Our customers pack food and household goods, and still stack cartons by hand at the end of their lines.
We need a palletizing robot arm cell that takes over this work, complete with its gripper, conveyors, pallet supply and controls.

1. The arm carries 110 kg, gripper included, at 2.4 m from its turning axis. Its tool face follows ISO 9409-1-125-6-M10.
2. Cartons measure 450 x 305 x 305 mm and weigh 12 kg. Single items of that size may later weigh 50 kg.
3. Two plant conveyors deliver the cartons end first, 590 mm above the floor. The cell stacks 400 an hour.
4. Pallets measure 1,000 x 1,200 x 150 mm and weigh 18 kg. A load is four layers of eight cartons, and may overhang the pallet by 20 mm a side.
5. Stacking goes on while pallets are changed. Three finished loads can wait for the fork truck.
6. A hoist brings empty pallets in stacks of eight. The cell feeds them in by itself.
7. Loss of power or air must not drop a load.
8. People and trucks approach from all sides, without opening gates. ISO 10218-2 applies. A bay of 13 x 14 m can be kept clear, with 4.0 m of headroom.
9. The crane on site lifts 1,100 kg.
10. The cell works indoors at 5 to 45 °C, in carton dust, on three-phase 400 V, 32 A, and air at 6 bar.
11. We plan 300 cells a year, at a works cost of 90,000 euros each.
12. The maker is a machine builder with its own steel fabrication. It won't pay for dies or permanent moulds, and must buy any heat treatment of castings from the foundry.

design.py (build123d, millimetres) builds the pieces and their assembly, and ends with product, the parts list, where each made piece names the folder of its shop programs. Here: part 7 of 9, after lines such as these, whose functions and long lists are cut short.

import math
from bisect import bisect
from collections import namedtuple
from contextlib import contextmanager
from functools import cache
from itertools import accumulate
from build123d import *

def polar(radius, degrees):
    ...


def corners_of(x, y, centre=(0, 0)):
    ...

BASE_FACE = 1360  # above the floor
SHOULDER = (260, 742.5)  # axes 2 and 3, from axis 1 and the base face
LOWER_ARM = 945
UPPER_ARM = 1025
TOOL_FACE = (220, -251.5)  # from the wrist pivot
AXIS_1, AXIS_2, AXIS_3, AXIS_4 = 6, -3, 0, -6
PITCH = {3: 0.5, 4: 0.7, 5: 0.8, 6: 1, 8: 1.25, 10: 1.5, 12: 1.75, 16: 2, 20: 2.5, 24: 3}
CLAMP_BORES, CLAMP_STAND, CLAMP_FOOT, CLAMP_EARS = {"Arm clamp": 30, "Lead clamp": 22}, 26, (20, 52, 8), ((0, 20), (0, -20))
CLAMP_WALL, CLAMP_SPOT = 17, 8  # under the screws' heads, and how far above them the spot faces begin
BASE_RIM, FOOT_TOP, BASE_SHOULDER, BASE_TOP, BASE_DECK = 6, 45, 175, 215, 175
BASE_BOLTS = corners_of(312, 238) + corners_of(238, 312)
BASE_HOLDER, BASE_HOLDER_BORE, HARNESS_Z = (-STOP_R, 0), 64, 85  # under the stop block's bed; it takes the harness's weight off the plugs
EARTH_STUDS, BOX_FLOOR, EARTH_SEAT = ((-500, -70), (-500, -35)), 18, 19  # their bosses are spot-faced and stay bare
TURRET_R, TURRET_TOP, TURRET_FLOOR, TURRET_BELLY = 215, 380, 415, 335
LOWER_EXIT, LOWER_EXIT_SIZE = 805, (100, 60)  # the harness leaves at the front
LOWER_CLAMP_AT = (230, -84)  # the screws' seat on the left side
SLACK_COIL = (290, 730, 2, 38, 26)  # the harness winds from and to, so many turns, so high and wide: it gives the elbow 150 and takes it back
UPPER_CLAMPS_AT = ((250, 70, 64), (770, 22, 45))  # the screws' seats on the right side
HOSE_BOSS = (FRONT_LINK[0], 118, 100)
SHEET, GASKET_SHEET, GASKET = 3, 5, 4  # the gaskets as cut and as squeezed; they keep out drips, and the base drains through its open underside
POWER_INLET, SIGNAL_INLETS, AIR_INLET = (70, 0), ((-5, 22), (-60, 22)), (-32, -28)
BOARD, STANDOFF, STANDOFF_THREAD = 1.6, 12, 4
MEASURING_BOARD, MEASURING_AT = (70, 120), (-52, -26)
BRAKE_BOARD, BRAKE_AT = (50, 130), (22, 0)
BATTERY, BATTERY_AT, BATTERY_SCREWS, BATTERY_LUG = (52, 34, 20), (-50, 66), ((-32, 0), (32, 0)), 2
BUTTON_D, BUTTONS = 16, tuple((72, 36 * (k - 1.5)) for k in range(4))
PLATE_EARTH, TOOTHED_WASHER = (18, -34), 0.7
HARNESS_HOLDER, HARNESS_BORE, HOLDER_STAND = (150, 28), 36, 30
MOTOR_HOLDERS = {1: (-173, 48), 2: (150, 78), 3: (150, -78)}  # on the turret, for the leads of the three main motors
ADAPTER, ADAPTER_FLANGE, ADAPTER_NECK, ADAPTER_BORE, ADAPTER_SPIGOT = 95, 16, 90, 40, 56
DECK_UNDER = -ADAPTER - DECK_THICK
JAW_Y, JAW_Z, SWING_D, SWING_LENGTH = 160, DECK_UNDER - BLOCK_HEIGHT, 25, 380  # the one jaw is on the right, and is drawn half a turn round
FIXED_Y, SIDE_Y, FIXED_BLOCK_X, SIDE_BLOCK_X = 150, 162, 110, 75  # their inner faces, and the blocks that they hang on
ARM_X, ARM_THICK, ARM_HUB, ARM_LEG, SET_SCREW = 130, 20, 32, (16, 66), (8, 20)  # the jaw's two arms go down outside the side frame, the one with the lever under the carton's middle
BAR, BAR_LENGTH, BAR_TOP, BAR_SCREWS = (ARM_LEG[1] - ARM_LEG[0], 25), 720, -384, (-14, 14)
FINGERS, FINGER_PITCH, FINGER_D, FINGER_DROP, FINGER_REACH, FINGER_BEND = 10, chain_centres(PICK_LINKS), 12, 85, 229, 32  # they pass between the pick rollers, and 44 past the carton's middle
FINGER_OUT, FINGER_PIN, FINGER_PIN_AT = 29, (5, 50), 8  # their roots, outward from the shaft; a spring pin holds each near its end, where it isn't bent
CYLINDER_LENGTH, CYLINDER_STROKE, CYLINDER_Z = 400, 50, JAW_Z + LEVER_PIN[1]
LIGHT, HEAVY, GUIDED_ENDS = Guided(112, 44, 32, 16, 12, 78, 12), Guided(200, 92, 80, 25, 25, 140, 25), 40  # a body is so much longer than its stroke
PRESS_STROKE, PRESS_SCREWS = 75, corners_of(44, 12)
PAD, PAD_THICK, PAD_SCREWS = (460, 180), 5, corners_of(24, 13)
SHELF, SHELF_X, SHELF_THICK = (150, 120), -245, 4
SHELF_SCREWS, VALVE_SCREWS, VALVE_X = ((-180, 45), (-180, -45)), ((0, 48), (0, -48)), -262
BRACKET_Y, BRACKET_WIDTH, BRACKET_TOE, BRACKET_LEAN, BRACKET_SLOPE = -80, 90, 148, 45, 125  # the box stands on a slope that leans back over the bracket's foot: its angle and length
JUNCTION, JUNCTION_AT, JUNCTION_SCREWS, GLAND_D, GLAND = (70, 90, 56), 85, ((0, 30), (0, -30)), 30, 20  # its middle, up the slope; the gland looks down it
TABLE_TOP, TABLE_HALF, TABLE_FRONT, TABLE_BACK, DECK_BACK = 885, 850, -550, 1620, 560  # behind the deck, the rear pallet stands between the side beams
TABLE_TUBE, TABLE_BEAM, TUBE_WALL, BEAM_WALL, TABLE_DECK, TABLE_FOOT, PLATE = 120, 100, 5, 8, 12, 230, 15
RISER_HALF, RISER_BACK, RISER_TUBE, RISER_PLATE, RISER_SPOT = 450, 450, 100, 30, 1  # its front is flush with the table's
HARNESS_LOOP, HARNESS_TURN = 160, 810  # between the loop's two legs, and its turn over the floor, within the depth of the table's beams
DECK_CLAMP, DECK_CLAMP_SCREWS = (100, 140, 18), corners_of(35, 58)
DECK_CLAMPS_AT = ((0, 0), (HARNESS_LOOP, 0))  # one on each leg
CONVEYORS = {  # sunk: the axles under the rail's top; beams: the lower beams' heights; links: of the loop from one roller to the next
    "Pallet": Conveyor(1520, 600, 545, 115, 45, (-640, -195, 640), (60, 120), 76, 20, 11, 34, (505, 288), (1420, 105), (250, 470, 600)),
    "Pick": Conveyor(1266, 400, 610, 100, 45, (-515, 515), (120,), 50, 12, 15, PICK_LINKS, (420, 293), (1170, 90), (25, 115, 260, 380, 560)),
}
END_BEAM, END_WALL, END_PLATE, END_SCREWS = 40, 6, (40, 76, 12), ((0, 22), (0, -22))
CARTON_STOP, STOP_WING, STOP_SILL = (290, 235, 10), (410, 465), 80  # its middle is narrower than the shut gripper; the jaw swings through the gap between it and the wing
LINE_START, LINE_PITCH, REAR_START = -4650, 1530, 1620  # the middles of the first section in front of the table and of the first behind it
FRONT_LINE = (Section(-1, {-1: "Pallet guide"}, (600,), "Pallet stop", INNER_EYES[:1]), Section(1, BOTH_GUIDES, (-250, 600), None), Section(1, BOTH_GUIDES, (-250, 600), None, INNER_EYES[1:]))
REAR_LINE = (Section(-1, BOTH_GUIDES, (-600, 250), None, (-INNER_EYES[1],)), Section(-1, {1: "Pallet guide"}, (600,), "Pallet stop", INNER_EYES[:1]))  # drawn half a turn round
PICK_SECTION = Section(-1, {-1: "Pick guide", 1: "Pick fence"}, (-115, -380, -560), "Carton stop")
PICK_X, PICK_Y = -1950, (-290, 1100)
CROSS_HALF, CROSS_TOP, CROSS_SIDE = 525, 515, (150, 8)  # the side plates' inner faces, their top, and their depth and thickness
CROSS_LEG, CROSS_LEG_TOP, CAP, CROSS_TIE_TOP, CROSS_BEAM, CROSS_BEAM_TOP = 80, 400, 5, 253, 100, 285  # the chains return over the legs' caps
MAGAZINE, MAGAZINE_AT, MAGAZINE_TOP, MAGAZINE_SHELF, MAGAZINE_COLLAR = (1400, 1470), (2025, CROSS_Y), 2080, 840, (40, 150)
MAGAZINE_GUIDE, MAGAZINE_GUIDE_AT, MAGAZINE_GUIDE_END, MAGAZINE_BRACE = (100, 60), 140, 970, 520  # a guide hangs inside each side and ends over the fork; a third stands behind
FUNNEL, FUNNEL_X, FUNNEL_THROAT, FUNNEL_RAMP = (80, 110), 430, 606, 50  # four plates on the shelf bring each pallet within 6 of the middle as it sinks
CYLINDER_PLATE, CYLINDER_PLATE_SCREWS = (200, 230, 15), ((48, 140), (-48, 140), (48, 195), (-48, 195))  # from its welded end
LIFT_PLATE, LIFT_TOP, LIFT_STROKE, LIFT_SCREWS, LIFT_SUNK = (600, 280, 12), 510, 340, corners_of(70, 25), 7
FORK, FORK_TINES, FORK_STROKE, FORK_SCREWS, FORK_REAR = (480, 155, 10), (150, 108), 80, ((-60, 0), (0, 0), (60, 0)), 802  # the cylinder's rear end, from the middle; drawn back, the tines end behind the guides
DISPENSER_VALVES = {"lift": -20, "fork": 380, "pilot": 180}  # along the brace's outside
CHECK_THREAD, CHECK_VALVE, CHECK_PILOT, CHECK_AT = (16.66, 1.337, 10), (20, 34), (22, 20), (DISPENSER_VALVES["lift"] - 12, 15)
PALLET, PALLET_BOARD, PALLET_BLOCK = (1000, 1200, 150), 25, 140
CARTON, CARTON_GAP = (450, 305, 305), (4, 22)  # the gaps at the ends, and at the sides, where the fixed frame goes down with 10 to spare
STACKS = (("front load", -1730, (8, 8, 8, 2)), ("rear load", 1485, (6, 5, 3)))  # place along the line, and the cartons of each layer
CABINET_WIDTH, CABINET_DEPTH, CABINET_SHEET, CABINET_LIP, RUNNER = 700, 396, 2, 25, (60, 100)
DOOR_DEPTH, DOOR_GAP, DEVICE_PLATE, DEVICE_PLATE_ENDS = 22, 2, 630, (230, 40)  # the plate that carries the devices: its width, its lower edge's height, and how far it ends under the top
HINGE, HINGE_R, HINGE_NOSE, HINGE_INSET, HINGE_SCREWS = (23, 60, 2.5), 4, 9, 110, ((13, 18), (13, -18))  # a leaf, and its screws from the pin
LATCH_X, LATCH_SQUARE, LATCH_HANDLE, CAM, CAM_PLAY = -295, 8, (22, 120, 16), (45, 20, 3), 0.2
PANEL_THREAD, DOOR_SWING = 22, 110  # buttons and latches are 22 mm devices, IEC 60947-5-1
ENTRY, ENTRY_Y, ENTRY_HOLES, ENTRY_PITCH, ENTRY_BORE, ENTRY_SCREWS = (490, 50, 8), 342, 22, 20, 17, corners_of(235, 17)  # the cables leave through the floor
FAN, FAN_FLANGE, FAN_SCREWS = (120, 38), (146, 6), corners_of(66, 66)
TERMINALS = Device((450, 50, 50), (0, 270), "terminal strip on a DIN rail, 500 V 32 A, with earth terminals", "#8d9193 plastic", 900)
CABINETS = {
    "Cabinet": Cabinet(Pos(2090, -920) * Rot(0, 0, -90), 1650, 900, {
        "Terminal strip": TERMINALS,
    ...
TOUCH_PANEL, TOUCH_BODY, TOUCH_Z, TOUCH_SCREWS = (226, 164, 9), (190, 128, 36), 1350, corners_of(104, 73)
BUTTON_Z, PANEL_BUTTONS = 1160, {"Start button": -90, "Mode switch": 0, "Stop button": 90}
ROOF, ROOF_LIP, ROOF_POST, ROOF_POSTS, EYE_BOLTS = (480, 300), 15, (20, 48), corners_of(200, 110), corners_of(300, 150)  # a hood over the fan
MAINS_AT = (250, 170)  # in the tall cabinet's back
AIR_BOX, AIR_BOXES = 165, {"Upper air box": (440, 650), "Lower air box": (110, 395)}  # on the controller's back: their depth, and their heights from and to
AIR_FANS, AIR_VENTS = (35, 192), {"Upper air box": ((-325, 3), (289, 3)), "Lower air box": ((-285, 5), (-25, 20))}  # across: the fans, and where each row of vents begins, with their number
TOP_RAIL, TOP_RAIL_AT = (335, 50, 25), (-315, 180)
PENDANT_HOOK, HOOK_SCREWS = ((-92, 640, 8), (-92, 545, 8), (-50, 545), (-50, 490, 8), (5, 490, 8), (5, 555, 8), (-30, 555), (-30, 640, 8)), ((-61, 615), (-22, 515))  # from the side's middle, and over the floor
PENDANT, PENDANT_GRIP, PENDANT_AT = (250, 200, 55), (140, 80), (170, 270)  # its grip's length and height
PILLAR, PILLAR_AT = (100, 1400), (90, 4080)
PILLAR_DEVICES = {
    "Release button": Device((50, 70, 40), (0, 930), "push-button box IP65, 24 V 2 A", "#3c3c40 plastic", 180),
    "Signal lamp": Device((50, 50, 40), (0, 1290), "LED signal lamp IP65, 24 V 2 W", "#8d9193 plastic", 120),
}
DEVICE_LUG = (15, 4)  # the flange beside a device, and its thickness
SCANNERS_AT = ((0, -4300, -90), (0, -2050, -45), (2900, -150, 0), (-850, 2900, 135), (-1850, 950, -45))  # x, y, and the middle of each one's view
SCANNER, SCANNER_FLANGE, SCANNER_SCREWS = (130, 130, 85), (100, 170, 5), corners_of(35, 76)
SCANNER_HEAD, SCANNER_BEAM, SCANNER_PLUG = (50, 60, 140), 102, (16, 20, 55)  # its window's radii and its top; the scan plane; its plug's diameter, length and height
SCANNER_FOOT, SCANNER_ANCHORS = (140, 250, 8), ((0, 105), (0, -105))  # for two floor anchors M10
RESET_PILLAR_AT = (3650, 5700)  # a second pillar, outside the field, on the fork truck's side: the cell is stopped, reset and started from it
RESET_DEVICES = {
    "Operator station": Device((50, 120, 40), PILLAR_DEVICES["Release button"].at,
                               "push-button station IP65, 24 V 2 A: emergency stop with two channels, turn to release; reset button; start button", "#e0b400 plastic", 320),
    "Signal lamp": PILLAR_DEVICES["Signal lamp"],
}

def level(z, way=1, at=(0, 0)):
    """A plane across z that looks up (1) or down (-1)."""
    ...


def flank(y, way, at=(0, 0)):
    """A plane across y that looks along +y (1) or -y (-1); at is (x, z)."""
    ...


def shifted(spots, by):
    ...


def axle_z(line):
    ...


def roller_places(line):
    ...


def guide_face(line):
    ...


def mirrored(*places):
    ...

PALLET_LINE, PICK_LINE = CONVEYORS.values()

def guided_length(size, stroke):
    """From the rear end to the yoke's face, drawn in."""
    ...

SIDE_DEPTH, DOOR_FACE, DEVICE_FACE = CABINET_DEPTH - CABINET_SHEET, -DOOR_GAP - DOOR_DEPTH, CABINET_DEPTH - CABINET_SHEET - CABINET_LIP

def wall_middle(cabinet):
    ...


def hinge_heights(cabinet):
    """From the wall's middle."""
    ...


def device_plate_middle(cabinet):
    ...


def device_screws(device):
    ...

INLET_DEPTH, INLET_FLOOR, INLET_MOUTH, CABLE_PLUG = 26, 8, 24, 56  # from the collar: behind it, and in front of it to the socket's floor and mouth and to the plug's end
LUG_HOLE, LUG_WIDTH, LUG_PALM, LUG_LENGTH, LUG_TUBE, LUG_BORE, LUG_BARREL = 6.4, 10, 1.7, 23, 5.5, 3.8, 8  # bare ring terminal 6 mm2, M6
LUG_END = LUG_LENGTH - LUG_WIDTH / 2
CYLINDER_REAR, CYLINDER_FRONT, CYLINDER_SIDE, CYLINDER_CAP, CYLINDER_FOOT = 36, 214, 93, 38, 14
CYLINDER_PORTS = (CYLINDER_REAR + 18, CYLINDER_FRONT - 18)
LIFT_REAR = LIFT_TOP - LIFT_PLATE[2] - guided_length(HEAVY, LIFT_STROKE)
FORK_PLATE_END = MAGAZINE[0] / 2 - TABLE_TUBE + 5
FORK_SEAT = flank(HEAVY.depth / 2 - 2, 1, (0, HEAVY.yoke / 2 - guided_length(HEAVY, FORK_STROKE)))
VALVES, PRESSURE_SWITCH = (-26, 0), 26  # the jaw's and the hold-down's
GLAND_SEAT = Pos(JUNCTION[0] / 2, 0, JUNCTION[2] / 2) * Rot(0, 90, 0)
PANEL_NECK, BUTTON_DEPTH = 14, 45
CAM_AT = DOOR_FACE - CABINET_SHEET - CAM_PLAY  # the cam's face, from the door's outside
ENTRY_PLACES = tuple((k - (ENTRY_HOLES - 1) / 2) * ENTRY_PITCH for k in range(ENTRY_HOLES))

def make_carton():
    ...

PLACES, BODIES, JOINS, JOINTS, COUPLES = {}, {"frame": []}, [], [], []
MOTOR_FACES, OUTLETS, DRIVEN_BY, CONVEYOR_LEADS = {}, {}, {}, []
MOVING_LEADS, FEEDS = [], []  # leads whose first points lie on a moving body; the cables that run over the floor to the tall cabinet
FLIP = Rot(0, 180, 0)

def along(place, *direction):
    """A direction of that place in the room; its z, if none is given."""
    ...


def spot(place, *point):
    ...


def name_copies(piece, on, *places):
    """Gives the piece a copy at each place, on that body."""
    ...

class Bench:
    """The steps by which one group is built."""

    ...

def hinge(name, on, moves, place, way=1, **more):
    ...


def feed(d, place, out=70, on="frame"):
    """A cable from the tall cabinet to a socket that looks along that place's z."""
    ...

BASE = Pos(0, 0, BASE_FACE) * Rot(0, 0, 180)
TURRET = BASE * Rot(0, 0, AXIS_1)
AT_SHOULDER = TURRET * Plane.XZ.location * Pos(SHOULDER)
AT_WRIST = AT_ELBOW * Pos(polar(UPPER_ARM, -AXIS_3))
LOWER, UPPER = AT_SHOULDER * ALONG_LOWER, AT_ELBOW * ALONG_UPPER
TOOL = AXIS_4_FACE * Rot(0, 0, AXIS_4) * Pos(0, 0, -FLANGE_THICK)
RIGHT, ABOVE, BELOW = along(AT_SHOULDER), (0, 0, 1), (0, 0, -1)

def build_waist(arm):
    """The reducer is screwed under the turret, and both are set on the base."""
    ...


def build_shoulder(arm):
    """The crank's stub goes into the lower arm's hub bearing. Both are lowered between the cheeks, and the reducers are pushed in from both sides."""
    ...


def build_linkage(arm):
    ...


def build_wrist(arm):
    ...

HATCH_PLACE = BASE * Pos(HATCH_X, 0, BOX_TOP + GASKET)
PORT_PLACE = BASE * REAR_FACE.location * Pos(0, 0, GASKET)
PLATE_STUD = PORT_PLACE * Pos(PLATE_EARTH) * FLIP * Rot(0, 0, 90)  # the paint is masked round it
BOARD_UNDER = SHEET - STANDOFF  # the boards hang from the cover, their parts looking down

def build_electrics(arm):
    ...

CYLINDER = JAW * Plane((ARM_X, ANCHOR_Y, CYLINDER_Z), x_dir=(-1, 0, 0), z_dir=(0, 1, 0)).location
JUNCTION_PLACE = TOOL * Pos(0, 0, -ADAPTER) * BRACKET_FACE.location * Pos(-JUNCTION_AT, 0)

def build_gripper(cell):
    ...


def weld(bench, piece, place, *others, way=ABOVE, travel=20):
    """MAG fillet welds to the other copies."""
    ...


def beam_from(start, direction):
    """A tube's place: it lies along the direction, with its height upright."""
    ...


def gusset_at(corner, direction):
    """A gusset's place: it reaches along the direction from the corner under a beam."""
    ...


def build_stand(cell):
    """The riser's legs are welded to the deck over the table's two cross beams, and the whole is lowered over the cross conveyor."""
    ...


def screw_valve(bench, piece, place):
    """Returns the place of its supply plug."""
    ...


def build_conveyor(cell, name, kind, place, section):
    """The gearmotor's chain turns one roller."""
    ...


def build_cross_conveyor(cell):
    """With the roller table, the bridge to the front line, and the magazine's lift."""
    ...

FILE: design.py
def weld_magazine(place):
    """Four posts, two rings, a collar on the top one, a brace behind the conveyor's tail, guides and funnels for the stack, and a plate for each fork's cylinder."""
    frame, (x, y) = Bench("magazine frame"), ((size - TABLE_TUBE) / 2 for size in MAGAZINE)
    corners, posts, sides, plates = [Vector(corner) for corner in corners_of(x, y)], [], {}, []
    for k, (a, b) in enumerate(zip(corners, [*corners[1:], corners[0]])):
        way, side = (b - a).normalized(), ("beam", "side")[k % 2]
        outward, forward = Vector(way.Y, -way.X), Vector(abs(way.X), abs(way.Y))
        start = (a + b) / 2 - forward * (MAGAZINE[k % 2] / 2 - TABLE_TUBE)
        posts.append(weld(frame, "Magazine post", place * Pos(a) * Pos(0, 0, PLATE), *sides.get(k - 1, ()), way=tuple(a.normalized()), travel=200))
        weld(frame, "Table foot", place * Pos(a), posts[-1], way=BELOW)
        rings = ((f"shelf {side}", MAGAZINE_SHELF), (f"shelf {side}", MAGAZINE_TOP), *[("brace", MAGAZINE_BRACE)] * (k == 3))
        sides[k] = [weld(frame, f"Magazine {ring}", place * beam_from(start + (0, 0, z - TABLE_TUBE / 2), forward), posts[-1], *posts[:k // 3], way=tuple(outward), travel=TABLE_TUBE + 10) for ring, z in rings]
        collar = start + outward * (TABLE_TUBE / 2 - MAGAZINE_COLLAR[0] / 2 - 2 * TUBE_WALL) + (0, 0, MAGAZINE_TOP + MAGAZINE_COLLAR[1] / 2)
        weld(frame, f"Magazine top {side}", place * beam_from(collar, forward), sides[k][1])
    for k, way in ((1, -1), (3, 1)):
        inside = way * (x - (TABLE_TUBE + MAGAZINE_GUIDE[1]) / 2)
        weld(frame, "Magazine guide", place * Pos(inside, -way * MAGAZINE_GUIDE_AT, MAGAZINE_GUIDE_END) * Rot(0, 0, 90), sides[k][1], way=(-way, 0, 0))
        for at in mirrored(FUNNEL_X):
            weld(frame, "Magazine funnel", place * gusset_at((at, way * FUNNEL_THROAT, MAGAZINE_SHELF), (0, way, 0)), sides[1 - way][0])
        plates.append(place * Pos(way * FORK_PLATE_END, 0, MAGAZINE_SHELF) * Rot(0, 0, -90 * way))
        weld(frame, "Cylinder plate", plates[-1], sides[k][0])
    weld(frame, "Magazine guide", place * Pos(0, y - MAGAZINE_GUIDE[1] / 3, MAGAZINE_SHELF), *sides[0], way=(0, 1, 0), travel=TABLE_TUBE + 10)
    return frame, plates


def slide(name, place, stroke):
    """A guided cylinder's travel, against that place's z."""
    JOINTS.append({"name": name, "type": "slide", "on": "frame", "moves": name, "at": spot(place), "axis": along(place, 0, 0, -1), "range": stroke})


def dispenser_tubes(place, valves):
    """From each valve's two ports round the outside of the frame; the forks share theirs."""
    top = MAGAZINE_SHELF + CYLINDER_PLATE[2] + HEAVY.depth
    for way in (1, -1):
        (x, lift, z), (_, fork, _) = (seen_from(place, valve, 12 * way, 0, 60) for valve in valves)
        lane, behind, under = x + 60 - 8 * way, MAGAZINE[1] / 2 + 30 - 8 * way, CROSS_TOP - CROSS_SIDE[0] - 25
        low, port = LIFT_REAR + (LIFT_STROKE + 15) * (way > 0) + CHECK_AT[1], FORK_REAR - (FORK_STROKE + 20) * (way > 0) - 10
        routes = [[(x, lift, z), (lane, lift, z), (lane, lift, min(low, under)), *[(200, lift, under), (200, lift, low)] * (way > 0), (HEAVY.depth / 2 + CHECK_VALVE[1] * (way < 0), lift, low)]]
        for round_by in ([], [(lane, behind, z), (-lane, behind, z)]):
            side, y = (-1, behind) if round_by else (1, fork)
            routes.append([(x, fork, z), (lane, fork, z), *round_by, (side * lane, y, top + 50), (side * port, 0, top + 50), (side * port, 0, top)])
        CONVEYOR_LEADS.extend((6, place, corners) for corners in routes)


def connect_pilot(place, lift, pilot, plug):
    """The pilot valve's lead comes from the lift valve's base, and its tube goes under the brace to the check valve."""
    (x, y, z), (u, v, _), outlet = seen_from(place, pilot, -12, 0, 60), seen_from(place, plug), seen_from(place, lift, 48, 0, 44)
    CONVEYOR_LEADS.append((4, place, [(u, v, z), (u + 40, v, z), (u + 40, outlet[1], z), outlet]))
    end, port = (HEAVY.depth / 2 + CHECK_PILOT[0], CHECK_AT[0]), LIFT_REAR + CHECK_AT[1] + CHECK_PILOT[1]
    high = port + 65
    CONVEYOR_LEADS.append((6, place, [(x, y, z), (x + 60, y, z), (x + 60, y, high), (end[0], y, high), (*end, high), (*end, port)]))


def build_magazine(cell):
    """It is lowered over the cross conveyor's tail."""
    bench, place = Bench("magazine"), Pos(MAGAZINE_AT)
    frame, fork_plates = weld_magazine(place)
    bench.take(frame, ABOVE, 0)
    for k, plate in enumerate(fork_plates, 1):
        name, group = f"fork {k}", Bench(f"fork {k}")
        cylinder = plate * beam_from((0, FORK_REAR - FORK_PLATE_END, CYLINDER_PLATE[2] + HEAVY.depth / 2), (0, 1, 0))
        yoke = cylinder * Pos(0, 0, -FORK_STROKE)
        DRIVEN_BY[name] = name_copies("Fork cylinder", "frame", cylinder) + name_copies("Fork yoke", name, yoke)
        group.step(DRIVEN_BY[name], ABOVE, 0)
        group.put("Pallet fork", name, yoke * FORK_SEAT.location, travel=10)
        group.screws(8, 25, name, yoke * FORK_SEAT.offset(FORK[2]).location, FORK_SCREWS)
        bench.take(group, along(plate, 0, 1, 0), CYLINDER_PLATE[1] + FORK[1])
        bench.screws(10, 30, "frame", plate * FLIP, CYLINDER_PLATE_SCREWS)
        slide(name, cylinder, [-FORK_STROKE, 0])
    *valves, pilot = [place * beam_from((MAGAZINE[0] / 2, y, MAGAZINE_BRACE - TABLE_TUBE / 2), (1, 0, 0)) for y in DISPENSER_VALVES.values()]
    for valve in valves:
        feed(6, screw_valve(bench, "Dispenser valve", valve), 100)
    dispenser_tubes(place, valves)
    connect_pilot(place, valves[0], pilot, screw_valve(bench, "Pilot valve", pilot))
    cell.take(bench, ABOVE, MAGAZINE_SHELF)
    spare = place * Pos(0, 0, MAGAZINE_SHELF)
    cell.put("Pallet", "spare pallet", spare, travel=MAGAZINE_TOP)
    cell.steps[-1]["aside"] = {copy: along(plate, 0, FORK_STROKE, 0) for k, plate in enumerate(fork_plates, 1) for copy in BODIES[f"fork {k}"]}
    JOINTS.append({"name": "spare pallet", "type": "slide", "on": "frame", "moves": "spare pallet", "at": spot(spare), "axis": ABOVE, "range": [0, PALLET[2]], "loose": True,
                   "after": {"lift": MAGAZINE_SHELF - LIFT_TOP, "fork 1": -FORK_STROKE, "fork 2": -FORK_STROKE}})


def carton_places():
    """Eight to a layer, in two rows of three and a row of two; every other layer is turned round.
    Each is set down with the fixed frame toward its neighbour, and with the jaw and the gripper's spare length over free places."""
    long, wide = (size + gap for size, gap in zip(CARTON, CARTON_GAP))
    layer = [Pos(k * wide, row * long - wide / 2) * Rot(0, 0, 90) for row in (-0.5, 0.5) for k in (-1, 0, 1)]
    layer += [Pos(way * (wide + (CARTON[1] - CARTON[0]) / 2), long + (CARTON_GAP[1] - CARTON_GAP[0]) / 2) for way in (1, -1)]
    return [sorted((Pos(0, 0, k * CARTON[2]) * Rot(0, 0, 180 * k) * at for at in layer), key=lambda at: (k == 3 and at.position.X > -100, round(at.position.Y))) for k in range(4)]


def load_pallet(cell, body, y, counts):
    line = CONVEYORS["Pallet"]
    place = Pos(0, y, axle_z(line) + line.roller / 2)
    below = {cell.put("Pallet", body, place, travel=120): place}
    for k, (layer, count) in enumerate(zip(carton_places(), counts)):
        places = [place * Pos(0, 0, PALLET[2]) * at for at in layer[:count]]
        names = name_copies("Carton", body, *places)
        cell.step(names, ABOVE, 20)
        JOINS.extend([name, other, "rests"] for name, at in zip(names, places) for other, under in below.items() if k == 0 or carries(under, at))
        below = dict(zip(names, places))
    # The load rolls along the line and is lifted off at its end
    JOINTS.append({"name": body, "type": "slide", "on": "frame", "moves": body, "at": spot(place), "axis": ABOVE, "range": [0, PALLET[2]], "loose": True})


def carries(under, carton):
    low, high = ((at * make_carton()).bounding_box() for at in (under, carton))
    return min(low.max.X - high.min.X, high.max.X - low.min.X, low.max.Y - high.min.Y, high.max.Y - low.min.Y) > 50


def build_line(cell):
    """Three sections run from the cross conveyor to the front, and two to the rear."""
    places = [*(Pos(0, LINE_START + k * LINE_PITCH) for k in range(len(FRONT_LINE))), *(Pos(0, REAR_START + k * LINE_PITCH) * Rot(0, 0, 180) for k in range(len(REAR_LINE)))]
    for k, (place, section) in enumerate(zip(places, FRONT_LINE + REAR_LINE), 1):
        build_conveyor(cell, f"pallet conveyor {k}", "Pallet", place, section)
    for k, y in enumerate(PICK_Y, 1):
        build_conveyor(cell, f"pick conveyor {k}", "Pick", Pos(PICK_X, y) * Rot(0, 0, 90), PICK_SECTION)
    build_magazine(cell)
    for stack in STACKS:
        load_pallet(cell, *stack)


def weld_cabinet(name, cabinet):
    """Its case is stitch-welded on its floor."""
    case, place, middle, tall = Bench(f"{name.lower()} case"), cabinet.place, wall_middle(cabinet), name == "Cabinet"
    up, rear, centre = Pos(0, 0, cabinet.height), along(place, 0, 1, 0), place * Pos(0, CABINET_DEPTH / 2)
    floor = weld(case, "Cabinet floor", centre * Pos(0, 0, RUNNER[1]))
    for x in mirrored((CABINET_WIDTH - RUNNER[0]) / 2):
        weld(case, "Cabinet runner", place * beam_from((x, 0, RUNNER[1] / 2), (0, 1, 0)), floor, way=BELOW)
    back = weld(case, f"{name} back", place * flank(CABINET_DEPTH, -1, (0, middle)).location, floor)
    weld(case, f"{name} device plate", place * from_behind(DEVICE_FACE, device_plate_middle(cabinet)), back)
    walls = [weld(case, f"{name} side", side_place(cabinet, side), floor, back) for side in (-1, 1)]
    top = weld(case, f"{name} top", centre * up * Pos(0, 0, -SHEET), back, *walls)
    if tall:
        posts = [weld(case, "Roof post", centre * up * Pos(at), top) for at in ROOF_POSTS]
        weld(case, "Cabinet roof", centre * up * level(ROOF_POST[1] + CABINET_SHEET, -1).location, *posts)
    else:
        weld(case, "Controller top rail", place * up * Pos(*TOP_RAIL_AT, TOP_RAIL[2]) * Rot(0, 0, 90) * FLIP, top)
        for box, heights in AIR_BOXES.items():
            weld(case, box, place * flank(CABINET_DEPTH + AIR_BOX, -1, (0, sum(heights) / 2)).location, back, way=rear)
    return case, top


def from_behind(y, z):
    """The place of a sheet whose web looks to the front and whose edges are folded back."""
    return Plane((0, y, z), x_dir=(-1, 0, 0), z_dir=(0, 1, 0)).location


def side_place(cabinet, side):
    return cabinet.place * Plane((side * CABINET_WIDTH / 2, SIDE_DEPTH / 2, wall_middle(cabinet)), x_dir=(0, -side, 0), z_dir=(-side, 0, 0)).location


def screw_devices(bench, face, devices):
    for piece, device in devices.items():
        bench.put(piece, "frame", face * Pos(device.at), travel=10)
        bench.screws(4, 8, "frame", face * Pos(*device.at, DEVICE_LUG[1]), device_screws(device))


def screw_fan(bench, place):
    bench.put("Filter fan", "frame", place, travel=FAN[1] + 5)
    bench.screws(4, 12, "frame", place * Pos(0, 0, FAN_FLANGE[1]), FAN_SCREWS)


def fit_door(bench, name, cabinet):
    """It comes with its latch, its hinges and its controls, and is hooked in behind the side's lip."""
    body, lock, place = f"{name.lower()} door", f"{name.lower()} latch", cabinet.place
    door, front = Bench(body), place * flank(DOOR_FACE, -1).location
    latch, behind = front * Pos(LATCH_X, cabinet.latch), Pos(0, 0, -CABINET_SHEET) * FLIP
    door.put(f"{name} door", body, place * from_behind(DOOR_FACE, wall_middle(cabinet)))
    pair = name_copies("Latch housing", body, latch) + name_copies("Latch handle", lock, latch)
    door.step(pair, along(front), 40)
    door.put("Lock nut M22", body, latch * behind, travel=35)
    door.put("Latch cam", lock, latch * Pos(0, 0, CAM_AT - CAM[2]), way=(0, 0, -1), travel=10)
    door.screws(6, 12, lock, latch * level(CAM_AT - CAM[2], -1).location, [(0, 0)])
    if name == "Cabinet":
        door.put("Touch panel", body, front * Pos(0, TOUCH_Z), travel=TOUCH_BODY[2] + 5)
        door.screws(4, 8, body, front * Pos(0, TOUCH_Z) * behind, TOUCH_SCREWS)
        for piece, x in PANEL_BUTTONS.items():
            door.put(piece, body, front * Pos(x, BUTTON_Z), travel=BUTTON_DEPTH + 5)
            door.put("Lock nut M22", body, front * Pos(x, BUTTON_Z) * behind, travel=BUTTON_DEPTH + 5)
    pins = [place * Pos(CABINET_WIDTH / 2 + HINGE_R, -DOOR_GAP / 2, wall_middle(cabinet) + z) for z in hinge_heights(cabinet)]
    leaves = [pin * Plane.YZ.offset(HINGE[2] - HINGE_R).location for pin in pins]
    for pin, leaf in zip(pins, leaves):
        door.step(name_copies("Hinge door leaf", body, pin) + name_copies("Hinge frame leaf", "frame", pin), along(leaf), 10)
        door.screws(4, 8, body, leaf, [(-y, z) for y, z in HINGE_SCREWS])
    bench.take(door, ABOVE, 0)
    bench.steps[-1] = {"put": ["@" + body], "path": [along(place, CABINET_LIP, 0, 0), along(place, 0, -2 * BUTTON_DEPTH, 0)]}
    for leaf in leaves:
        bench.screws(4, 8, "frame", leaf, HINGE_SCREWS)
    hinge(body, "frame", body, pins[0], range=[0, DOOR_SWING], after={lock: 90}, holds_by="hand")
    hinge(lock, body, lock, latch, range=[0, 90], holds_by=pair)


def wire_safety_controller(cabinet):
    """Its inputs and the robot's stop channels run to the terminals, its outputs to the contactors, and its supply over them."""
    y, front, lane = DEVICE_FACE - 25, DEVICE_FACE - 60, DEVICE_PLATE / 2
    logic, contactors, supply = (cabinet.devices[piece] for piece in ("Safety controller", "Safety contactors", "Power supply"))
    (x, z), (width, height, _), top = logic.at, logic.size, supply.at[1] + supply.size[1] / 2
    CONVEYOR_LEADS.append((10, cabinet.place, [(TERMINALS.size[0] / 2, y, TERMINALS.at[1]), (lane, y, TERMINALS.at[1]), (lane, y, z), (x + width / 2, y, z)]))
    CONVEYOR_LEADS.append((6, cabinet.place, [(x - width / 2, front, z), (contactors.at[0] + contactors.size[0] / 2, front, z)]))
    CONVEYOR_LEADS.append((6, cabinet.place, [(supply.at[0], front, top), (supply.at[0], front, top + 50), (x, front, top + 50), (x, front, z + height / 2)]))


def wire_cabinet(name, cabinet):
    """From each device to the next, and to the fans; the door's leads twist in a long run beside the hinges."""
    place, y, devices = cabinet.place, DEVICE_FACE - 25, cabinet.devices
    top, under = ({piece: device.at[1] + way * device.size[1] / 2 for piece, device in devices.items()} for way in (1, -1))
    CONVEYOR_LEADS.extend((10, place, [(x, y, top[low]), (x, y, under[high])]) for low, high, x in cabinet.wires)
    if name == "Cabinet":
        wire_safety_controller(cabinet)
        end, over, (x, z) = top["Cell controller"], cabinet.height - 130, MAINS_AT
        CONVEYOR_LEADS.append((14, place, [(x, CABINET_DEPTH - INLET_DEPTH, z), (x, 220, z), (x - 50, 220, TERMINALS.at[1]), (x - 50, DEVICE_FACE - TERMINALS.size[2], TERMINALS.at[1])]))
        CONVEYOR_LEADS.append((4, place, [(-FAN[0] / 2, CABINET_DEPTH / 2, cabinet.height - SHEET - FAN_FLANGE[1]), (-FAN[0] / 2, CABINET_DEPTH / 2, over), (-FAN[0] / 2, y, over), (-FAN[0] / 2, y, end)]))
        for k, (x, z, depth) in enumerate([(0, TOUCH_Z, TOUCH_BODY[2]), *((x, BUTTON_Z, BUTTON_DEPTH) for x in PANEL_BUTTONS.values())]):
            lane, side = 45 + 8 * k, CABINET_WIDTH / 2 - 50
            MOVING_LEADS.append((6, "cabinet door", 7, place, [(x, DOOR_FACE + depth, z), (x, lane, z), (side, lane, z), (side, lane, over), (side, y, over), (20 * k + 60, y, over), (20 * k + 60, y, end)]))
    else:
        z, over, x = sum(AIR_BOXES["Upper air box"]) / 2, cabinet.height - 31, devices["Contactor unit"].at[0]
        for k, fan in enumerate(AIR_FANS):
            CONVEYOR_LEADS.append((4, place, [(fan, CABINET_DEPTH + AIR_BOX - FAN[1], z), (fan, CABINET_DEPTH + 60, z), (fan, CABINET_DEPTH + 60, over), (fan, y - 20 * k, over), (x, y - 20 * k, over), (x, y - 20 * k, top["Contactor unit"])]))


def build_cabinet(cell, name, cabinet):
    bench, place = Bench(name.lower()), cabinet.place
    (case, top), roof = weld_cabinet(name, cabinet), place * Pos(0, CABINET_DEPTH / 2, cabinet.height)
    bench.take(case, ABOVE, 0)
    entry = place * Pos(0, ENTRY_Y, RUNNER[1] + SHEET)
    bench.put("Cable entry", "frame", entry, travel=10)
    bench.screws(4, 12, "frame", entry * Pos(0, 0, ENTRY[2]), ENTRY_SCREWS)
    if name == "Cabinet":
        inlet = place * flank(CABINET_DEPTH, 1, MAINS_AT).location
        bench.put("Mains inlet", "frame", inlet, travel=INLET_DEPTH + 5)
        bench.put("Lock nut M40", "frame", inlet * Pos(0, 0, -CABINET_SHEET) * FLIP, travel=INLET_DEPTH + 5)
        screw_fan(bench, roof * level(-SHEET, -1).location)
        bench.put("Eye bolt", "frame", *[roof * Pos(at) for at in EYE_BOLTS], travel=20)
        bench.put("Nut M8", "frame", *[roof * level(-SHEET, -1, at).location for at in EYE_BOLTS], travel=15)
    else:
        for x in AIR_FANS:
            screw_fan(bench, place * flank(CABINET_DEPTH + AIR_BOX, 1, (x, sum(AIR_BOXES["Upper air box"]) / 2)).location)
        side = side_place(cabinet, -1) * Pos(0, -wall_middle(cabinet))
        bench.put("Pendant holder", "frame", side, way=(0, 0, -1), travel=10)
        bench.put("Screw M4x8", "frame", *[side * Pos(*at, CABINET_SHEET) for at in HOOK_SCREWS], travel=2 * CABINET_LIP, before=along(place, 0, -CABINET_DEPTH, 0))
    screw_devices(bench, place * flank(DEVICE_FACE, -1).location, cabinet.devices)
    fit_door(bench, name, cabinet)
    wire_cabinet(name, cabinet)
    cell.take(bench, ABOVE, 20)
    if name == "Controller":
        cell.put("Teach pendant", "frame", PENDANT_PLACE, travel=20, join=(top, "rests"))


PENDANT_PLACE = CABINETS["Controller"].place * Pos(*PENDANT_AT, CABINETS["Controller"].height) * Rot(0, 0, -90)


def build_scanners(cell):
    """Each foot is shimmed level and anchored before the conveyors are set over it."""
    for x, y, heading in SCANNERS_AT:
        foot = Pos(x, y) * Rot(0, 0, heading)
        place = foot * Pos(0, 0, SCANNER_FOOT[2])
        cell.put("Scanner foot", "frame", foot, travel=20)
        cell.put("Safety scanner", "frame", place, travel=20)
        cell.screws(6, 12, "frame", place * Pos(0, 0, SCANNER_FLANGE[2]), SCANNER_SCREWS)
        feed(6, place * Pos(-SCANNER[0] / 2 - SCANNER_PLUG[1], 0, SCANNER_PLUG[2]) * Rot(0, -90, 0), 120)


def build_pillar(cell, name, at, devices, cable):
    bench, frame, place = Bench(name), Bench(f"{name} post"), Pos(at)
    post = weld(frame, "Signal pillar", place * Pos(0, 0, PLATE))
    weld(frame, "Table foot", place, post, way=BELOW)
    weld(frame, "Pillar cap", place * Pos(0, 0, PILLAR[1] - CAP), post)
    bench.take(frame, ABOVE, 0)
    face = place * flank(-PILLAR[0] / 2, -1).location
    screw_devices(bench, face, devices)
    cell.take(bench, ABOVE, 20)
    (button, low), (lamp, high) = ((device.at[1], device.size[1] / 2) for device in devices.values())
    CONVEYOR_LEADS.append((5, face, [(0, lamp - high, 12), (0, button + low, 12)]))
    FEEDS.append((cable, "frame", [spot(face, 0, button - low, 12), spot(face, 0, 150, 12), spot(face, 0, 90, 85)]))


CARTON_DEPTH = FINGER_DROP - FINGER_D / 2 - BAR_TOP - JAW_Z  # a held carton's bottom under the tool face
FINGER_SWEEP = math.hypot(FINGER_REACH - FINGER_OUT, FINGER_DROP + FINGER_D / 2 - BAR_TOP) - JAW_Z  # the tips at their lowest, as they swing out
PICK_ALONG = roller_places(PICK_LINE)[0]  # the fingers lie between the rollers, and two of them pass the end beam and its stop
HELD = (PICK_ALONG + PICK_LINE.length / 2 - END_BEAM - CARTON_STOP[2] - CARTON[0] / 2, FIXED_Y - 2 - CARTON[1] / 2)  # the carton's middle in the gripper: at the frames' rear end, and 2 from the fixed one
PICK = (PICK_X - PICK_ALONG, PICK_Y[0] + guide_face(PICK_LINE) - CARTON[1] / 2 - HELD[1])
PICK_FACE = axle_z(PICK_LINE) + PICK_LINE.roller / 2 - 2 + CARTON_DEPTH
PRESSED = CARTON_DEPTH - CARTON[2] + DECK_UNDER - guided_length(LIGHT, PRESS_STROKE) - 2 * PAD_THICK  # the hold-down's way to the carton
NEXT_CARTON, PLACE_TURN = (0, STACKS[0][1] + (CARTON[1] + CARTON_GAP[1] - CARTON[0] - CARTON_GAP[0]) / 2), -90  # beside the two that stand in the fourth layer
PLACE = tuple((Pos(NEXT_CARTON) * Rot(0, 0, 180 + PLACE_TURN) * Pos(HELD).inverse()).position)[:2]
PLACE_FACE = axle_z(PALLET_LINE) + PALLET_LINE.roller / 2 + PALLET[2] + 3 * CARTON[2] + FINGER_SWEEP + 4  # the carton sinks with the fingers, between the frames
APPROACH, PLUMB_STEP = 400, 100


def reach(x, y, z, turn=0):
    """The axes' moves that bring the tool face to a place in the room, with the gripper turned from x."""
    swing = math.degrees(math.atan2(-y, -x))
    out, up = math.hypot(x, y) - SHOULDER[0] - TOOL_FACE[0], z - BASE_FACE - SHOULDER[1] - TOOL_FACE[1]
    span = math.hypot(out, up)
    lower = math.atan2(up, out) + math.acos((LOWER_ARM ** 2 + span ** 2 - UPPER_ARM ** 2) / (2 * LOWER_ARM * span))
    upper = math.atan2(up - LOWER_ARM * math.sin(lower), out - LOWER_ARM * math.cos(lower))
    angles = (swing - AXIS_1, 90 - math.degrees(lower) - AXIS_2, -math.degrees(upper) - AXIS_3, turn - swing - AXIS_4)
    return {f"axis {k}": round(angle, 2) for k, angle in enumerate(angles, 1)}


def plumb(at, turn, start, end, seconds):
    """A straight move of the tool face up or down, in short steps."""
    count = math.ceil(abs(end - start) / PLUMB_STEP)
    return [{"move": reach(*at, start + (end - start) * k / count, turn), "seconds": round(seconds / count, 2), "steady": True} for k in range(1, count + 1)]


def build_cell():
    cell, arm = Bench("cell"), Bench("arm")
    for build in (build_waist, build_shoulder, build_linkage, build_wrist, build_electrics):
        build(arm)
    build_cross_conveyor(cell)
    build_stand(cell)
    cell.take(arm, ABOVE, 40)
    for pair in zip(BASE_BOLTS[:4], BASE_BOLTS[4:]):
        outward = along(BASE, *pair[0], 0)
        cell.put("Washer M24", "frame", *[BASE * Pos(*at, FOOT_TOP) for at in pair], travel=10, before=outward)
        cell.put("Base bolt", "frame", *[BASE * Pos(*at, FOOT_TOP + 4) for at in pair], travel=80, before=outward)
    for at in DECK_CLAMPS_AT:  # they are closed with axis 1 in the middle of its range
        cell.put("Deck clamp", "frame", Pos(*at, TABLE_TOP), travel=20)
        cell.screws(6, 25, "frame", Pos(*at, TABLE_TOP + DECK_CLAMP[2]), DECK_CLAMP_SCREWS)
    build_gripper(cell)
    build_scanners(cell)
    build_line(cell)
    for name, cabinet in CABINETS.items():
        build_cabinet(cell, name, cabinet)
    build_pillar(cell, "signal pillar", PILLAR_AT, PILLAR_DEVICES, 6)
    build_pillar(cell, "reset pillar", RESET_PILLAR_AT, RESET_DEVICES, 7)
    return cell.steps



# The arm's leads are PUR robot cables and a PU hose, all rated for torsion of 360 degrees a metre each way.
CABLE_BEND, TUBE_LANE = 4.5, 24  # bend radius in diameters; the circle on which the cables stand in the tube
Lead = namedtuple("Lead", "axis kind d lane across")  # lane: its angle in the tube; across: its place in the arm's bundle, to the right and up
LEADS = (
    *(Lead(axis, kind, d, lane + way * turn, None) for axis, lane, way in ((1, 180, 1), (2, 100, -1), (3, -100, 1)) for kind, d, turn in (("power", 11, 0), ("brake", 5, 22), ("resolver", 7, -25))),
    Lead(4, "power", 9, 46, (6, 6)), Lead(4, "brake", 5, 24, (12, 0)), Lead(4, "resolver", 7, -26, (5, -5)),
    Lead(None, "air", 12, 0, (-5, 5)), Lead(None, "signal", 10, -50, (-6, -6)),
)
MEASURING_PLUGS = {"resolver": [(-22, 20 * k - 45) for k in range(4)], "link": (20, -30), "battery": (20, 35)}  # on the boards
BRAKE_PLUGS = {"brake": [(12, 22 * k - 45) for k in range(4)], "feed": (0, 46), "button": [(-13, 22 * k - 45) for k in range(4)]}
PLUG_HEIGHT = 7

def run(on, place, corners, radius):
    """A cable's points and directions on one body, along corners that are rounded off."""
    corners = [(place * Pos(corner)).position for corner in corners]
    legs = [b - a for a, b in zip(corners, corners[1:])]
    ways = [leg.normalized() for leg in legs]
    wanted = [0, *(radius * math.tan(math.radians(u.get_angle(v)) / 2) for u, v in zip(ways, ways[1:])), 0]
    shares = [min(1, 0.96 * leg.length / (a + b or 1)) for leg, a, b in zip(legs, wanted, wanted[1:])]
    points = [(corners[0], ways[0])]
    for corner, tangent, before, after, share in zip(corners[1:], wanted[1:], ways, ways[1:], map(min, shares, shares[1:])):
        reach, turn = tangent * share, math.radians(before.get_angle(after))
        middle = [(corner + (after - before).normalized() * reach * math.tan(turn / 4), (before + after).normalized())] if turn > 1 else []
        points += [(corner - before * reach, before), *middle, (corner + after * reach, after)]
    return [[on, [round(v, 2) for v in at], [round(v, 4) for v in way]] for at, way in [*points, (corners[-1], ways[-1])]]


def seen_from(place, other, *point):
    return tuple((place.inverse() * other * Pos(*(point or (0, 0, 0)))).position)


def board_plug(at, plug):
    """The mouth of a plug on one of the boards, from the base."""
    return seen_from(BASE, HATCH_PLACE * Pos(*at, BOARD_UNDER) * FLIP, *plug, BOARD + PLUG_HEIGHT)


def inlet_end(at):
    return seen_from(BASE, PORT_PLACE, *at, SHEET - INLET_DEPTH)


def through_base(lead):
    """From its inlet or board along the tunnel, down through the riser, round under the table's deck, and up axis 1 into the tube."""
    x, y = polar(TUBE_LANE, lead.lane)
    z, down, turn = HARNESS_Z - x, -HARNESS_LOOP - x, HARNESS_TURN - BASE_FACE - x
    if lead.kind in ("resolver", "brake"):
        at, plugs = (MEASURING_AT, MEASURING_PLUGS) if lead.kind == "resolver" else (BRAKE_AT, BRAKE_PLUGS)
        start = board_plug(at, plugs[lead.kind][lead.axis - 1])
        second = (*start[:2], z)
    else:
        pins = shifted([POWER_INLET], polar(9, 90 * lead.axis))[0] if lead.axis else {"signal": SIGNAL_INLETS[1], "air": AIR_INLET}[lead.kind]
        start = inlet_end(pins)
        second = (start[0] + 50, start[1], start[2])
    held, hung = (BASE_HOLDER[0], y, z), (down, y, -RISER_PLATE)
    tunnel = run("frame", BASE, [start, second, (BASE_HOLDER[0] - 30, y, z), held], CABLE_BEND * lead.d)
    drop = run("frame", BASE, [held, (down, y, z), hung], HARNESS_LOOP / 2 - x)
    loop = run("frame", BASE, [hung, (down, y, turn), (x, y, turn), (x, y, BASE_DECK)], TABLE_TOP - HARNESS_TURN + x)
    return tunnel + drop[1:] + loop[1:]


def into_plug(lead, place, back):
    """The last two corners: on the plug's line, and its outlet."""
    outlet = OUTLETS[lead.axis, "resolver" if lead.kind == "resolver" else "power"] * Pos(0, {"power": 2.5, "brake": -6}.get(lead.kind, 0))
    return seen_from(place, outlet, 0, 0, back), seen_from(place, outlet)


def over_turret(lead):
    """From the tube's mouth through a holder to a main motor, or to the holder under the shoulder."""
    x, y = polar(TUBE_LANE, lead.lane)
    start, z = (x, y, TURRET_TOP), TURRET_FLOOR + HOLDER_STAND + {"brake": 9, "resolver": -9}.get(lead.kind, 0)
    if lead.across:
        y1, z = HARNESS_HOLDER[1] - lead.across[0], TURRET_FLOOR + HOLDER_STAND + lead.across[1]
        corners = [start, (x, y, z), (HARNESS_HOLDER[0] - 35, y1, z), (HARNESS_HOLDER[0] + 12, y1, z)]
    elif lead.axis == 1:
        end, (x1, y1) = into_plug(lead, TURRET, 0)[1], MOTOR_HOLDERS[1]
        corners = [start, (x, y, z), (x1, y, z), (x1, y1 + 25, z), (*end[:2], z), end]
    else:
        (x1, y1), (before, end) = MOTOR_HOLDERS[lead.axis], into_plug(lead, TURRET, 60)
        corners = [start, (x, y, z), (x1 - 50, y1, z), (end[0], y1, z), (end[0], math.copysign(250, y1), z), before, end]
    return run("turret", TURRET, corners, CABLE_BEND * lead.d)


def beside(corners, across):
    """The corners of one cable of a bundle whose middle is given from the side."""
    ways = [(Vector(b) - Vector(a)).normalized() for a, b in zip(corners, corners[1:])]
    ups = [Vector(0, 0, 1).cross(u + v).normalized() for u, v in zip([ways[0], *ways], [*ways, ways[-1]])]
    rights = [(u + v).cross(up).normalized() for u, v, up in zip([ways[0], *ways], [*ways, ways[-1]], ups)]
    return [Vector(corner) + right * across[0] + up * across[1] for corner, right, up in zip(corners, rights, ups)]


def slack_coil():
    """Corners of the winding in the lower arm, whose room leans to the left toward the hub."""
    start, end, turns, high, wide = SLACK_COIL
    steps = 6 * turns
    return [(start + (end - start) * k / steps, polar(high, 60 * k)[1], -polar(wide, 60 * k)[0] - 18 * (1 - k / steps) ** 2) for k in range(steps + 1)]


def along_arm(lead):
    """In a slack loop between the cheeks to the lower arm's clamp, in a winding up that arm, through its lined exit and across the inside of the elbow to the upper arm's clamp.
    Hose and signal lead leave by the middle slot, the motor's leads by the front one; all pass the holder on the wrist."""
    side, hose, low = -HARNESS_HOLDER[1], HOSE_BOSS[2] - HOLDER_STAND, TURRET_FLOOR + HOLDER_STAND - SHOULDER[1]
    (x1, z1), (x2, y2, z2), (x3, y3, z3), stand = LOWER_CLAMP_AT, *UPPER_CLAMPS_AT, CLAMP_WALL + CLAMP_STAND
    loop = [(-80, low, side), (-30, low, side), (100, low, 50), (100, low + 110, 35), (35, low + 135, 0)]
    lower = [(-80, 0, -12), (100, 0, side), (x1 - 60, 0, z1 + stand), *slack_coil(), (LOWER_EXIT - 20, -10, 0), (LOWER_EXIT + 10, -85, 0), (LOWER_EXIT + 70, -105, 0)]
    upper = [(110, -2, 0), (165, y2, z2 - stand), (x2 + 60, y2, z2 - stand)]
    upper += [(640, 40, -8), (x3 - 45, y3 - 2, z3 - stand - 7), (x3 + 65, y3 - 2, z3 - stand - 7), (905, 6, -66), (965, 75, -66)] if lead.axis else [(540, 52, 0), (690, 37, -76), (790, 62, -72)]
    points = run("turret", AT_SHOULDER, beside(loop, lead.across), 55) + run("lower arm", LOWER, beside(lower, lead.across), 90)[:-1] + run("upper arm", UPPER, beside(upper, lead.across), 90)
    held = [(40, 126, 35), (125, 138, hose), (185, HOSE_BOSS[1], hose), (285, HOSE_BOSS[1], hose)]
    if lead.axis:
        before, end = into_plug(lead, AT_WRIST, 55)
        return points + run("wrist", AT_WRIST, [*beside([*held, (before[0], HOSE_BOSS[1], hose)], lead.across), before, end], 60)
    bow = [(430, 50, 20), (615, -130, -200), (700, -290, -190), (590, -385, 0)]  # 1.1 m from holder to gland; 300 degrees of axis 4 take 0.95
    gland = [seen_from(AT_WRIST, JUNCTION_PLACE * GLAND_SEAT, 0, math.copysign(5.5, lead.across[1]), out) for out in (100, GLAND)]
    loop = run("wrist", AT_WRIST, [*beside([*held, *bow], lead.across), *gland], 300)
    return points + loop[:-4] + [["gripper", *point[1:]] for point in loop[-4:]]


def base_leads():
    """Earth, measuring link, battery, brake feed and release buttons."""
    link, cells, feed = board_plug(MEASURING_AT, MEASURING_PLUGS["link"]), board_plug(MEASURING_AT, MEASURING_PLUGS["battery"]), board_plug(BRAKE_AT, BRAKE_PLUGS["feed"])
    signal, power, battery = inlet_end(SIGNAL_INLETS[0]), inlet_end(POWER_INLET), seen_from(BASE, HATCH_PLACE, *BATTERY_AT, -1 - BATTERY[2])
    earth, plate = inlet_end((POWER_INLET[0], POWER_INLET[1] - 12)), seen_from(BASE, PLATE_STUD, LUG_END, 0, TOOTHED_WASHER + LUG_TUBE / 2)
    first, second = ((x - LUG_END, y, EARTH_SEAT + TOOTHED_WASHER + LUG_TUBE / 2) for x, y in EARTH_STUDS)
    yield 5, [earth, (earth[0] + 40, *earth[1:]), (earth[0] + 40, *first[1:]), first]
    bow = seen_from(BASE, PLATE_STUD, LUG_END + 25, 0, TOOTHED_WASHER + LUG_TUBE / 2)
    yield 5, [plate, bow, (bow[0] + 45, *bow[1:]), (bow[0] + 45, *second[1:]), second]
    yield 7, [signal, (link[0], *signal[1:]), (*link[:2], signal[2]), link]
    yield 6, [power, (power[0] + 60, *power[1:]), (*feed[:2], power[2]), feed]
    yield 3, [battery, (*battery[:2], 140), (*cells[:2], 140), cells]
    for at, plug in zip(BUTTONS, BRAKE_PLUGS["button"]):
        button, end = seen_from(BASE, HATCH_PLACE, *at, SHEET - 33), board_plug(BRAKE_AT, plug)
        yield 3, [button, (*button[:2], 138), (*end[:2], 138), end]


def gripper_leads():
    """Air to the valves and on to both ends of each cylinder, the valves' coils, the pressure switch and the reed switches."""
    top = SHELF_THICK - ADAPTER + 72

    def box(y, high):
        """Out of the junction box's upper end."""
        return [seen_from(TOOL, JUNCTION_PLACE, -JUNCTION[0] / 2 - out, y - BRACKET_Y, high) for out in (0, 22)]

    for x, z, along_it in zip((-12, 12), (56, 46), CYLINDER_PORTS):
        valve, port = (VALVE_X + x, VALVES[0]), seen_from(TOOL, CYLINDER, 0, CYLINDER_SIDE / 2 + 10, along_it)
        yield 6, run("gripper", TOOL, [(*valve, top), (*valve, z), (*port[:2], z), port], 24)[:-1] + run("cylinder", TOOL, [(*port[:2], z), port], 0)[1:]
    for x, y, z in ((12, 74, -135), (-12, 86, -200)):
        valve = (VALVE_X + x, VALVES[1])
        yield 6, run("gripper", TOOL, [(*valve, top), (*valve, 20), (valve[0], y, 20), (valve[0], y, z), (-120, y, z), (-120, 0, z), (-LIGHT.width / 2, 0, z)], 24)
    yield 8, run("gripper", TOOL, [*box(-112, 18), (60, -118, 8), (0, -170, 8), (-200, -170, 8), (VALVE_X, -130, -79), (VALVE_X, -56, -79)], 34)
    for k, (x, y, z) in enumerate([*((VALVE_X - 46, y, top + 2) for y in VALVES), (VALVE_X, PRESSURE_SWITCH, top)]):
        lane, around = -128 + 6 * k, [(VALVE_X - 70, y - 40, 10), (VALVE_X - 70, y, 10)] * (k == 2)
        yield 4, run("gripper", TOOL, [*box(lane + 24, 34), (80, lane + 24, 24), (20, lane, 10), (-230 - 20 * k, lane, 10), *around, (x, y, 10), (x, y, z)], 18)
    for on, corners in (("cylinder", [(94, -60, 24), (94, -20, 24), (100, 10, 4), (100, 105, 4), (-60, 105, 4), (-60, 85, CYLINDER_Z), (44 - ARM_X, 85, CYLINDER_Z)]),
                        ("gripper", [(94, -82, 24), (88, -82, 4), (88, -82, -160), (88, 0, -160), (LIGHT.width / 2, 0, -160)])):
        points = run("gripper", TOOL, [box(corners[0][1], 10)[0], *corners], 14)
        yield 3, points[:-1] + [[on, *points[-1][1:]]]


FLOOR_LANE, LANE_PITCH, ROBOT_LANE = 940, 12, 760  # along the line's far side; over the table's deck


def into_cabinet(name, hole, d, lane):
    """The last corners of a cable on the floor: along its lane, under the cabinet, and up through the cable entry to the terminals."""
    x, y, _ = spot(CABINETS[name].place, ENTRY_PLACES[hole], ENTRY_Y, 0)
    return [(lane, y, d / 2), (x, y, d / 2), (x, y, TERMINALS.at[1] - TERMINALS.size[1] / 2)]


def floor_cables():
    """To every isolator, valve, scanner and pillar; from the base's connectors over the table's front edge; between the cabinets; and to the pendant."""
    front, rear = TABLE_FRONT - 100, TABLE_BACK - TABLE_TUBE / 2
    for k, (d, on, corners) in enumerate(sorted(FEEDS, key=lambda cable: -cable[2][-1][1])):
        (x, y, _), lane = corners[-1], FLOOR_LANE + LANE_PITCH * k
        clear = rear - TABLE_FOOT / 2 - 30 if abs(y - rear) < TABLE_FOOT / 2 else y  # of the table's rear feet
        yield d, on, [*corners, (x, y, d / 2), *[(x, clear, d / 2)] * (clear != y), (lane, clear, d / 2), *into_cabinet("Cabinet", k, d, lane)]
    for k, (d, at, name, hole) in enumerate(((16, POWER_INLET, "Controller", 9), (10, SIGNAL_INLETS[0], "Controller", 11), (10, SIGNAL_INLETS[1], "Cabinet", -3))):
        (x, y, z), lane = spot(PORT_PLACE, *at, SHEET + CABLE_PLUG), ROBOT_LANE + 22 * k
        yield d, "frame", [(x, y, z), (lane, y, z), (lane, y, TABLE_TOP + d / 2), (lane, front, TABLE_TOP + d / 2), (lane, front, d / 2), *into_cabinet(name, hole, d, lane)]
    for k, d in enumerate((14, 8)):
        lane = CABINETS["Cabinet"].place.position.X - 200 + 30 * k
        yield d, "frame", [*into_cabinet("Cabinet", -2 + k, d, lane)[::-1], *into_cabinet("Controller", 15 + 2 * k, d, lane)]
    (x, y, z), side, lane = spot(PENDANT_PLACE, PENDANT[0] / 2, PENDANT[1] / 2, 25), spot(CABINETS["Controller"].place, CABINET_WIDTH / 2 + 40, 0, 0)[1], CABINETS["Cabinet"].place.position.X
    yield 8, "frame", [(x, y, z), (x, side, z), (x, side, 4), (lane, side, 4), *into_cabinet("Controller", 19, 8, lane)]


def moving(on, count, points):
    return [[on, *point[1:]] for point in points[:count]] + points[count:]


def harness():
    cables = [(lead.d, through_base(lead) + over_turret(lead) + (along_arm(lead) if lead.across else [])) for lead in LEADS]
    cables += [(d, run("frame", BASE, corners, CABLE_BEND * d)) for d, corners in base_leads()]
    cables += [(d, run("frame", place, corners, CABLE_BEND * d)) for d, place, corners in CONVEYOR_LEADS]
    cables += [(d, moving(on, count, run("frame", place, corners, CABLE_BEND * d))) for d, on, count, place, corners in MOVING_LEADS]
    on_floor = [{"d": d, "finish": "#c9cbc8 plastic", "through": moving(on, 2, run("frame", Pos(), corners, CABLE_BEND * d))} for d, on, corners in floor_cables()]
    return [{"d": d, "finish": "black rubber", "through": points} for d, points in [*cables, *gripper_leads()]] + on_floor


# ---------------------------------------------------------------- Parts list

# The cast aluminium is A356-T6: solution-treated, quenched and aged before it is cut, to a proof stress of 180 MPa at least
IVORY, IRON, CAST_ALUMINIUM, ALUMINIUM, STEEL = "#ece6d3 paint", "ductile iron", "aluminium A356", "aluminium 6061-T6", "mild steel S235"
STRONG_STEEL, FRAME_PAINT, RED = "structural steel S355", "#ddd6c0 paint", "#c01820 paint"
SHEET_STEEL, CROSS_PAINT, CABINET_PAINT, CONTROLLER_PAINT = "steel DC01", "#bfb8ac paint", "#c9c4b6 paint", "#b5aca6 paint"


def made(material, finish, *names):
    return {name: {"folder": name.lower().replace(" ", "_").replace("-", "_"), "material": material, "finish": finish} for name in names}


def bought(what, finish, grams, material="steel", threads=(), **more):
    return {"bought": what, "finish": finish, "material": material, "grams": round(grams, 1), **({"threads": list(threads)} if threads else {}), **more}


def thread(male, d, start, end, pitch=None):
    return {"male": male, "d": d, "pitch": pitch or PITCH[d], "from": list(start), "to": list(end)}


def tapped(d, spots, z0, z1):
    return [thread(False, d, (*at, z0), (*at, z1)) for at in spots]
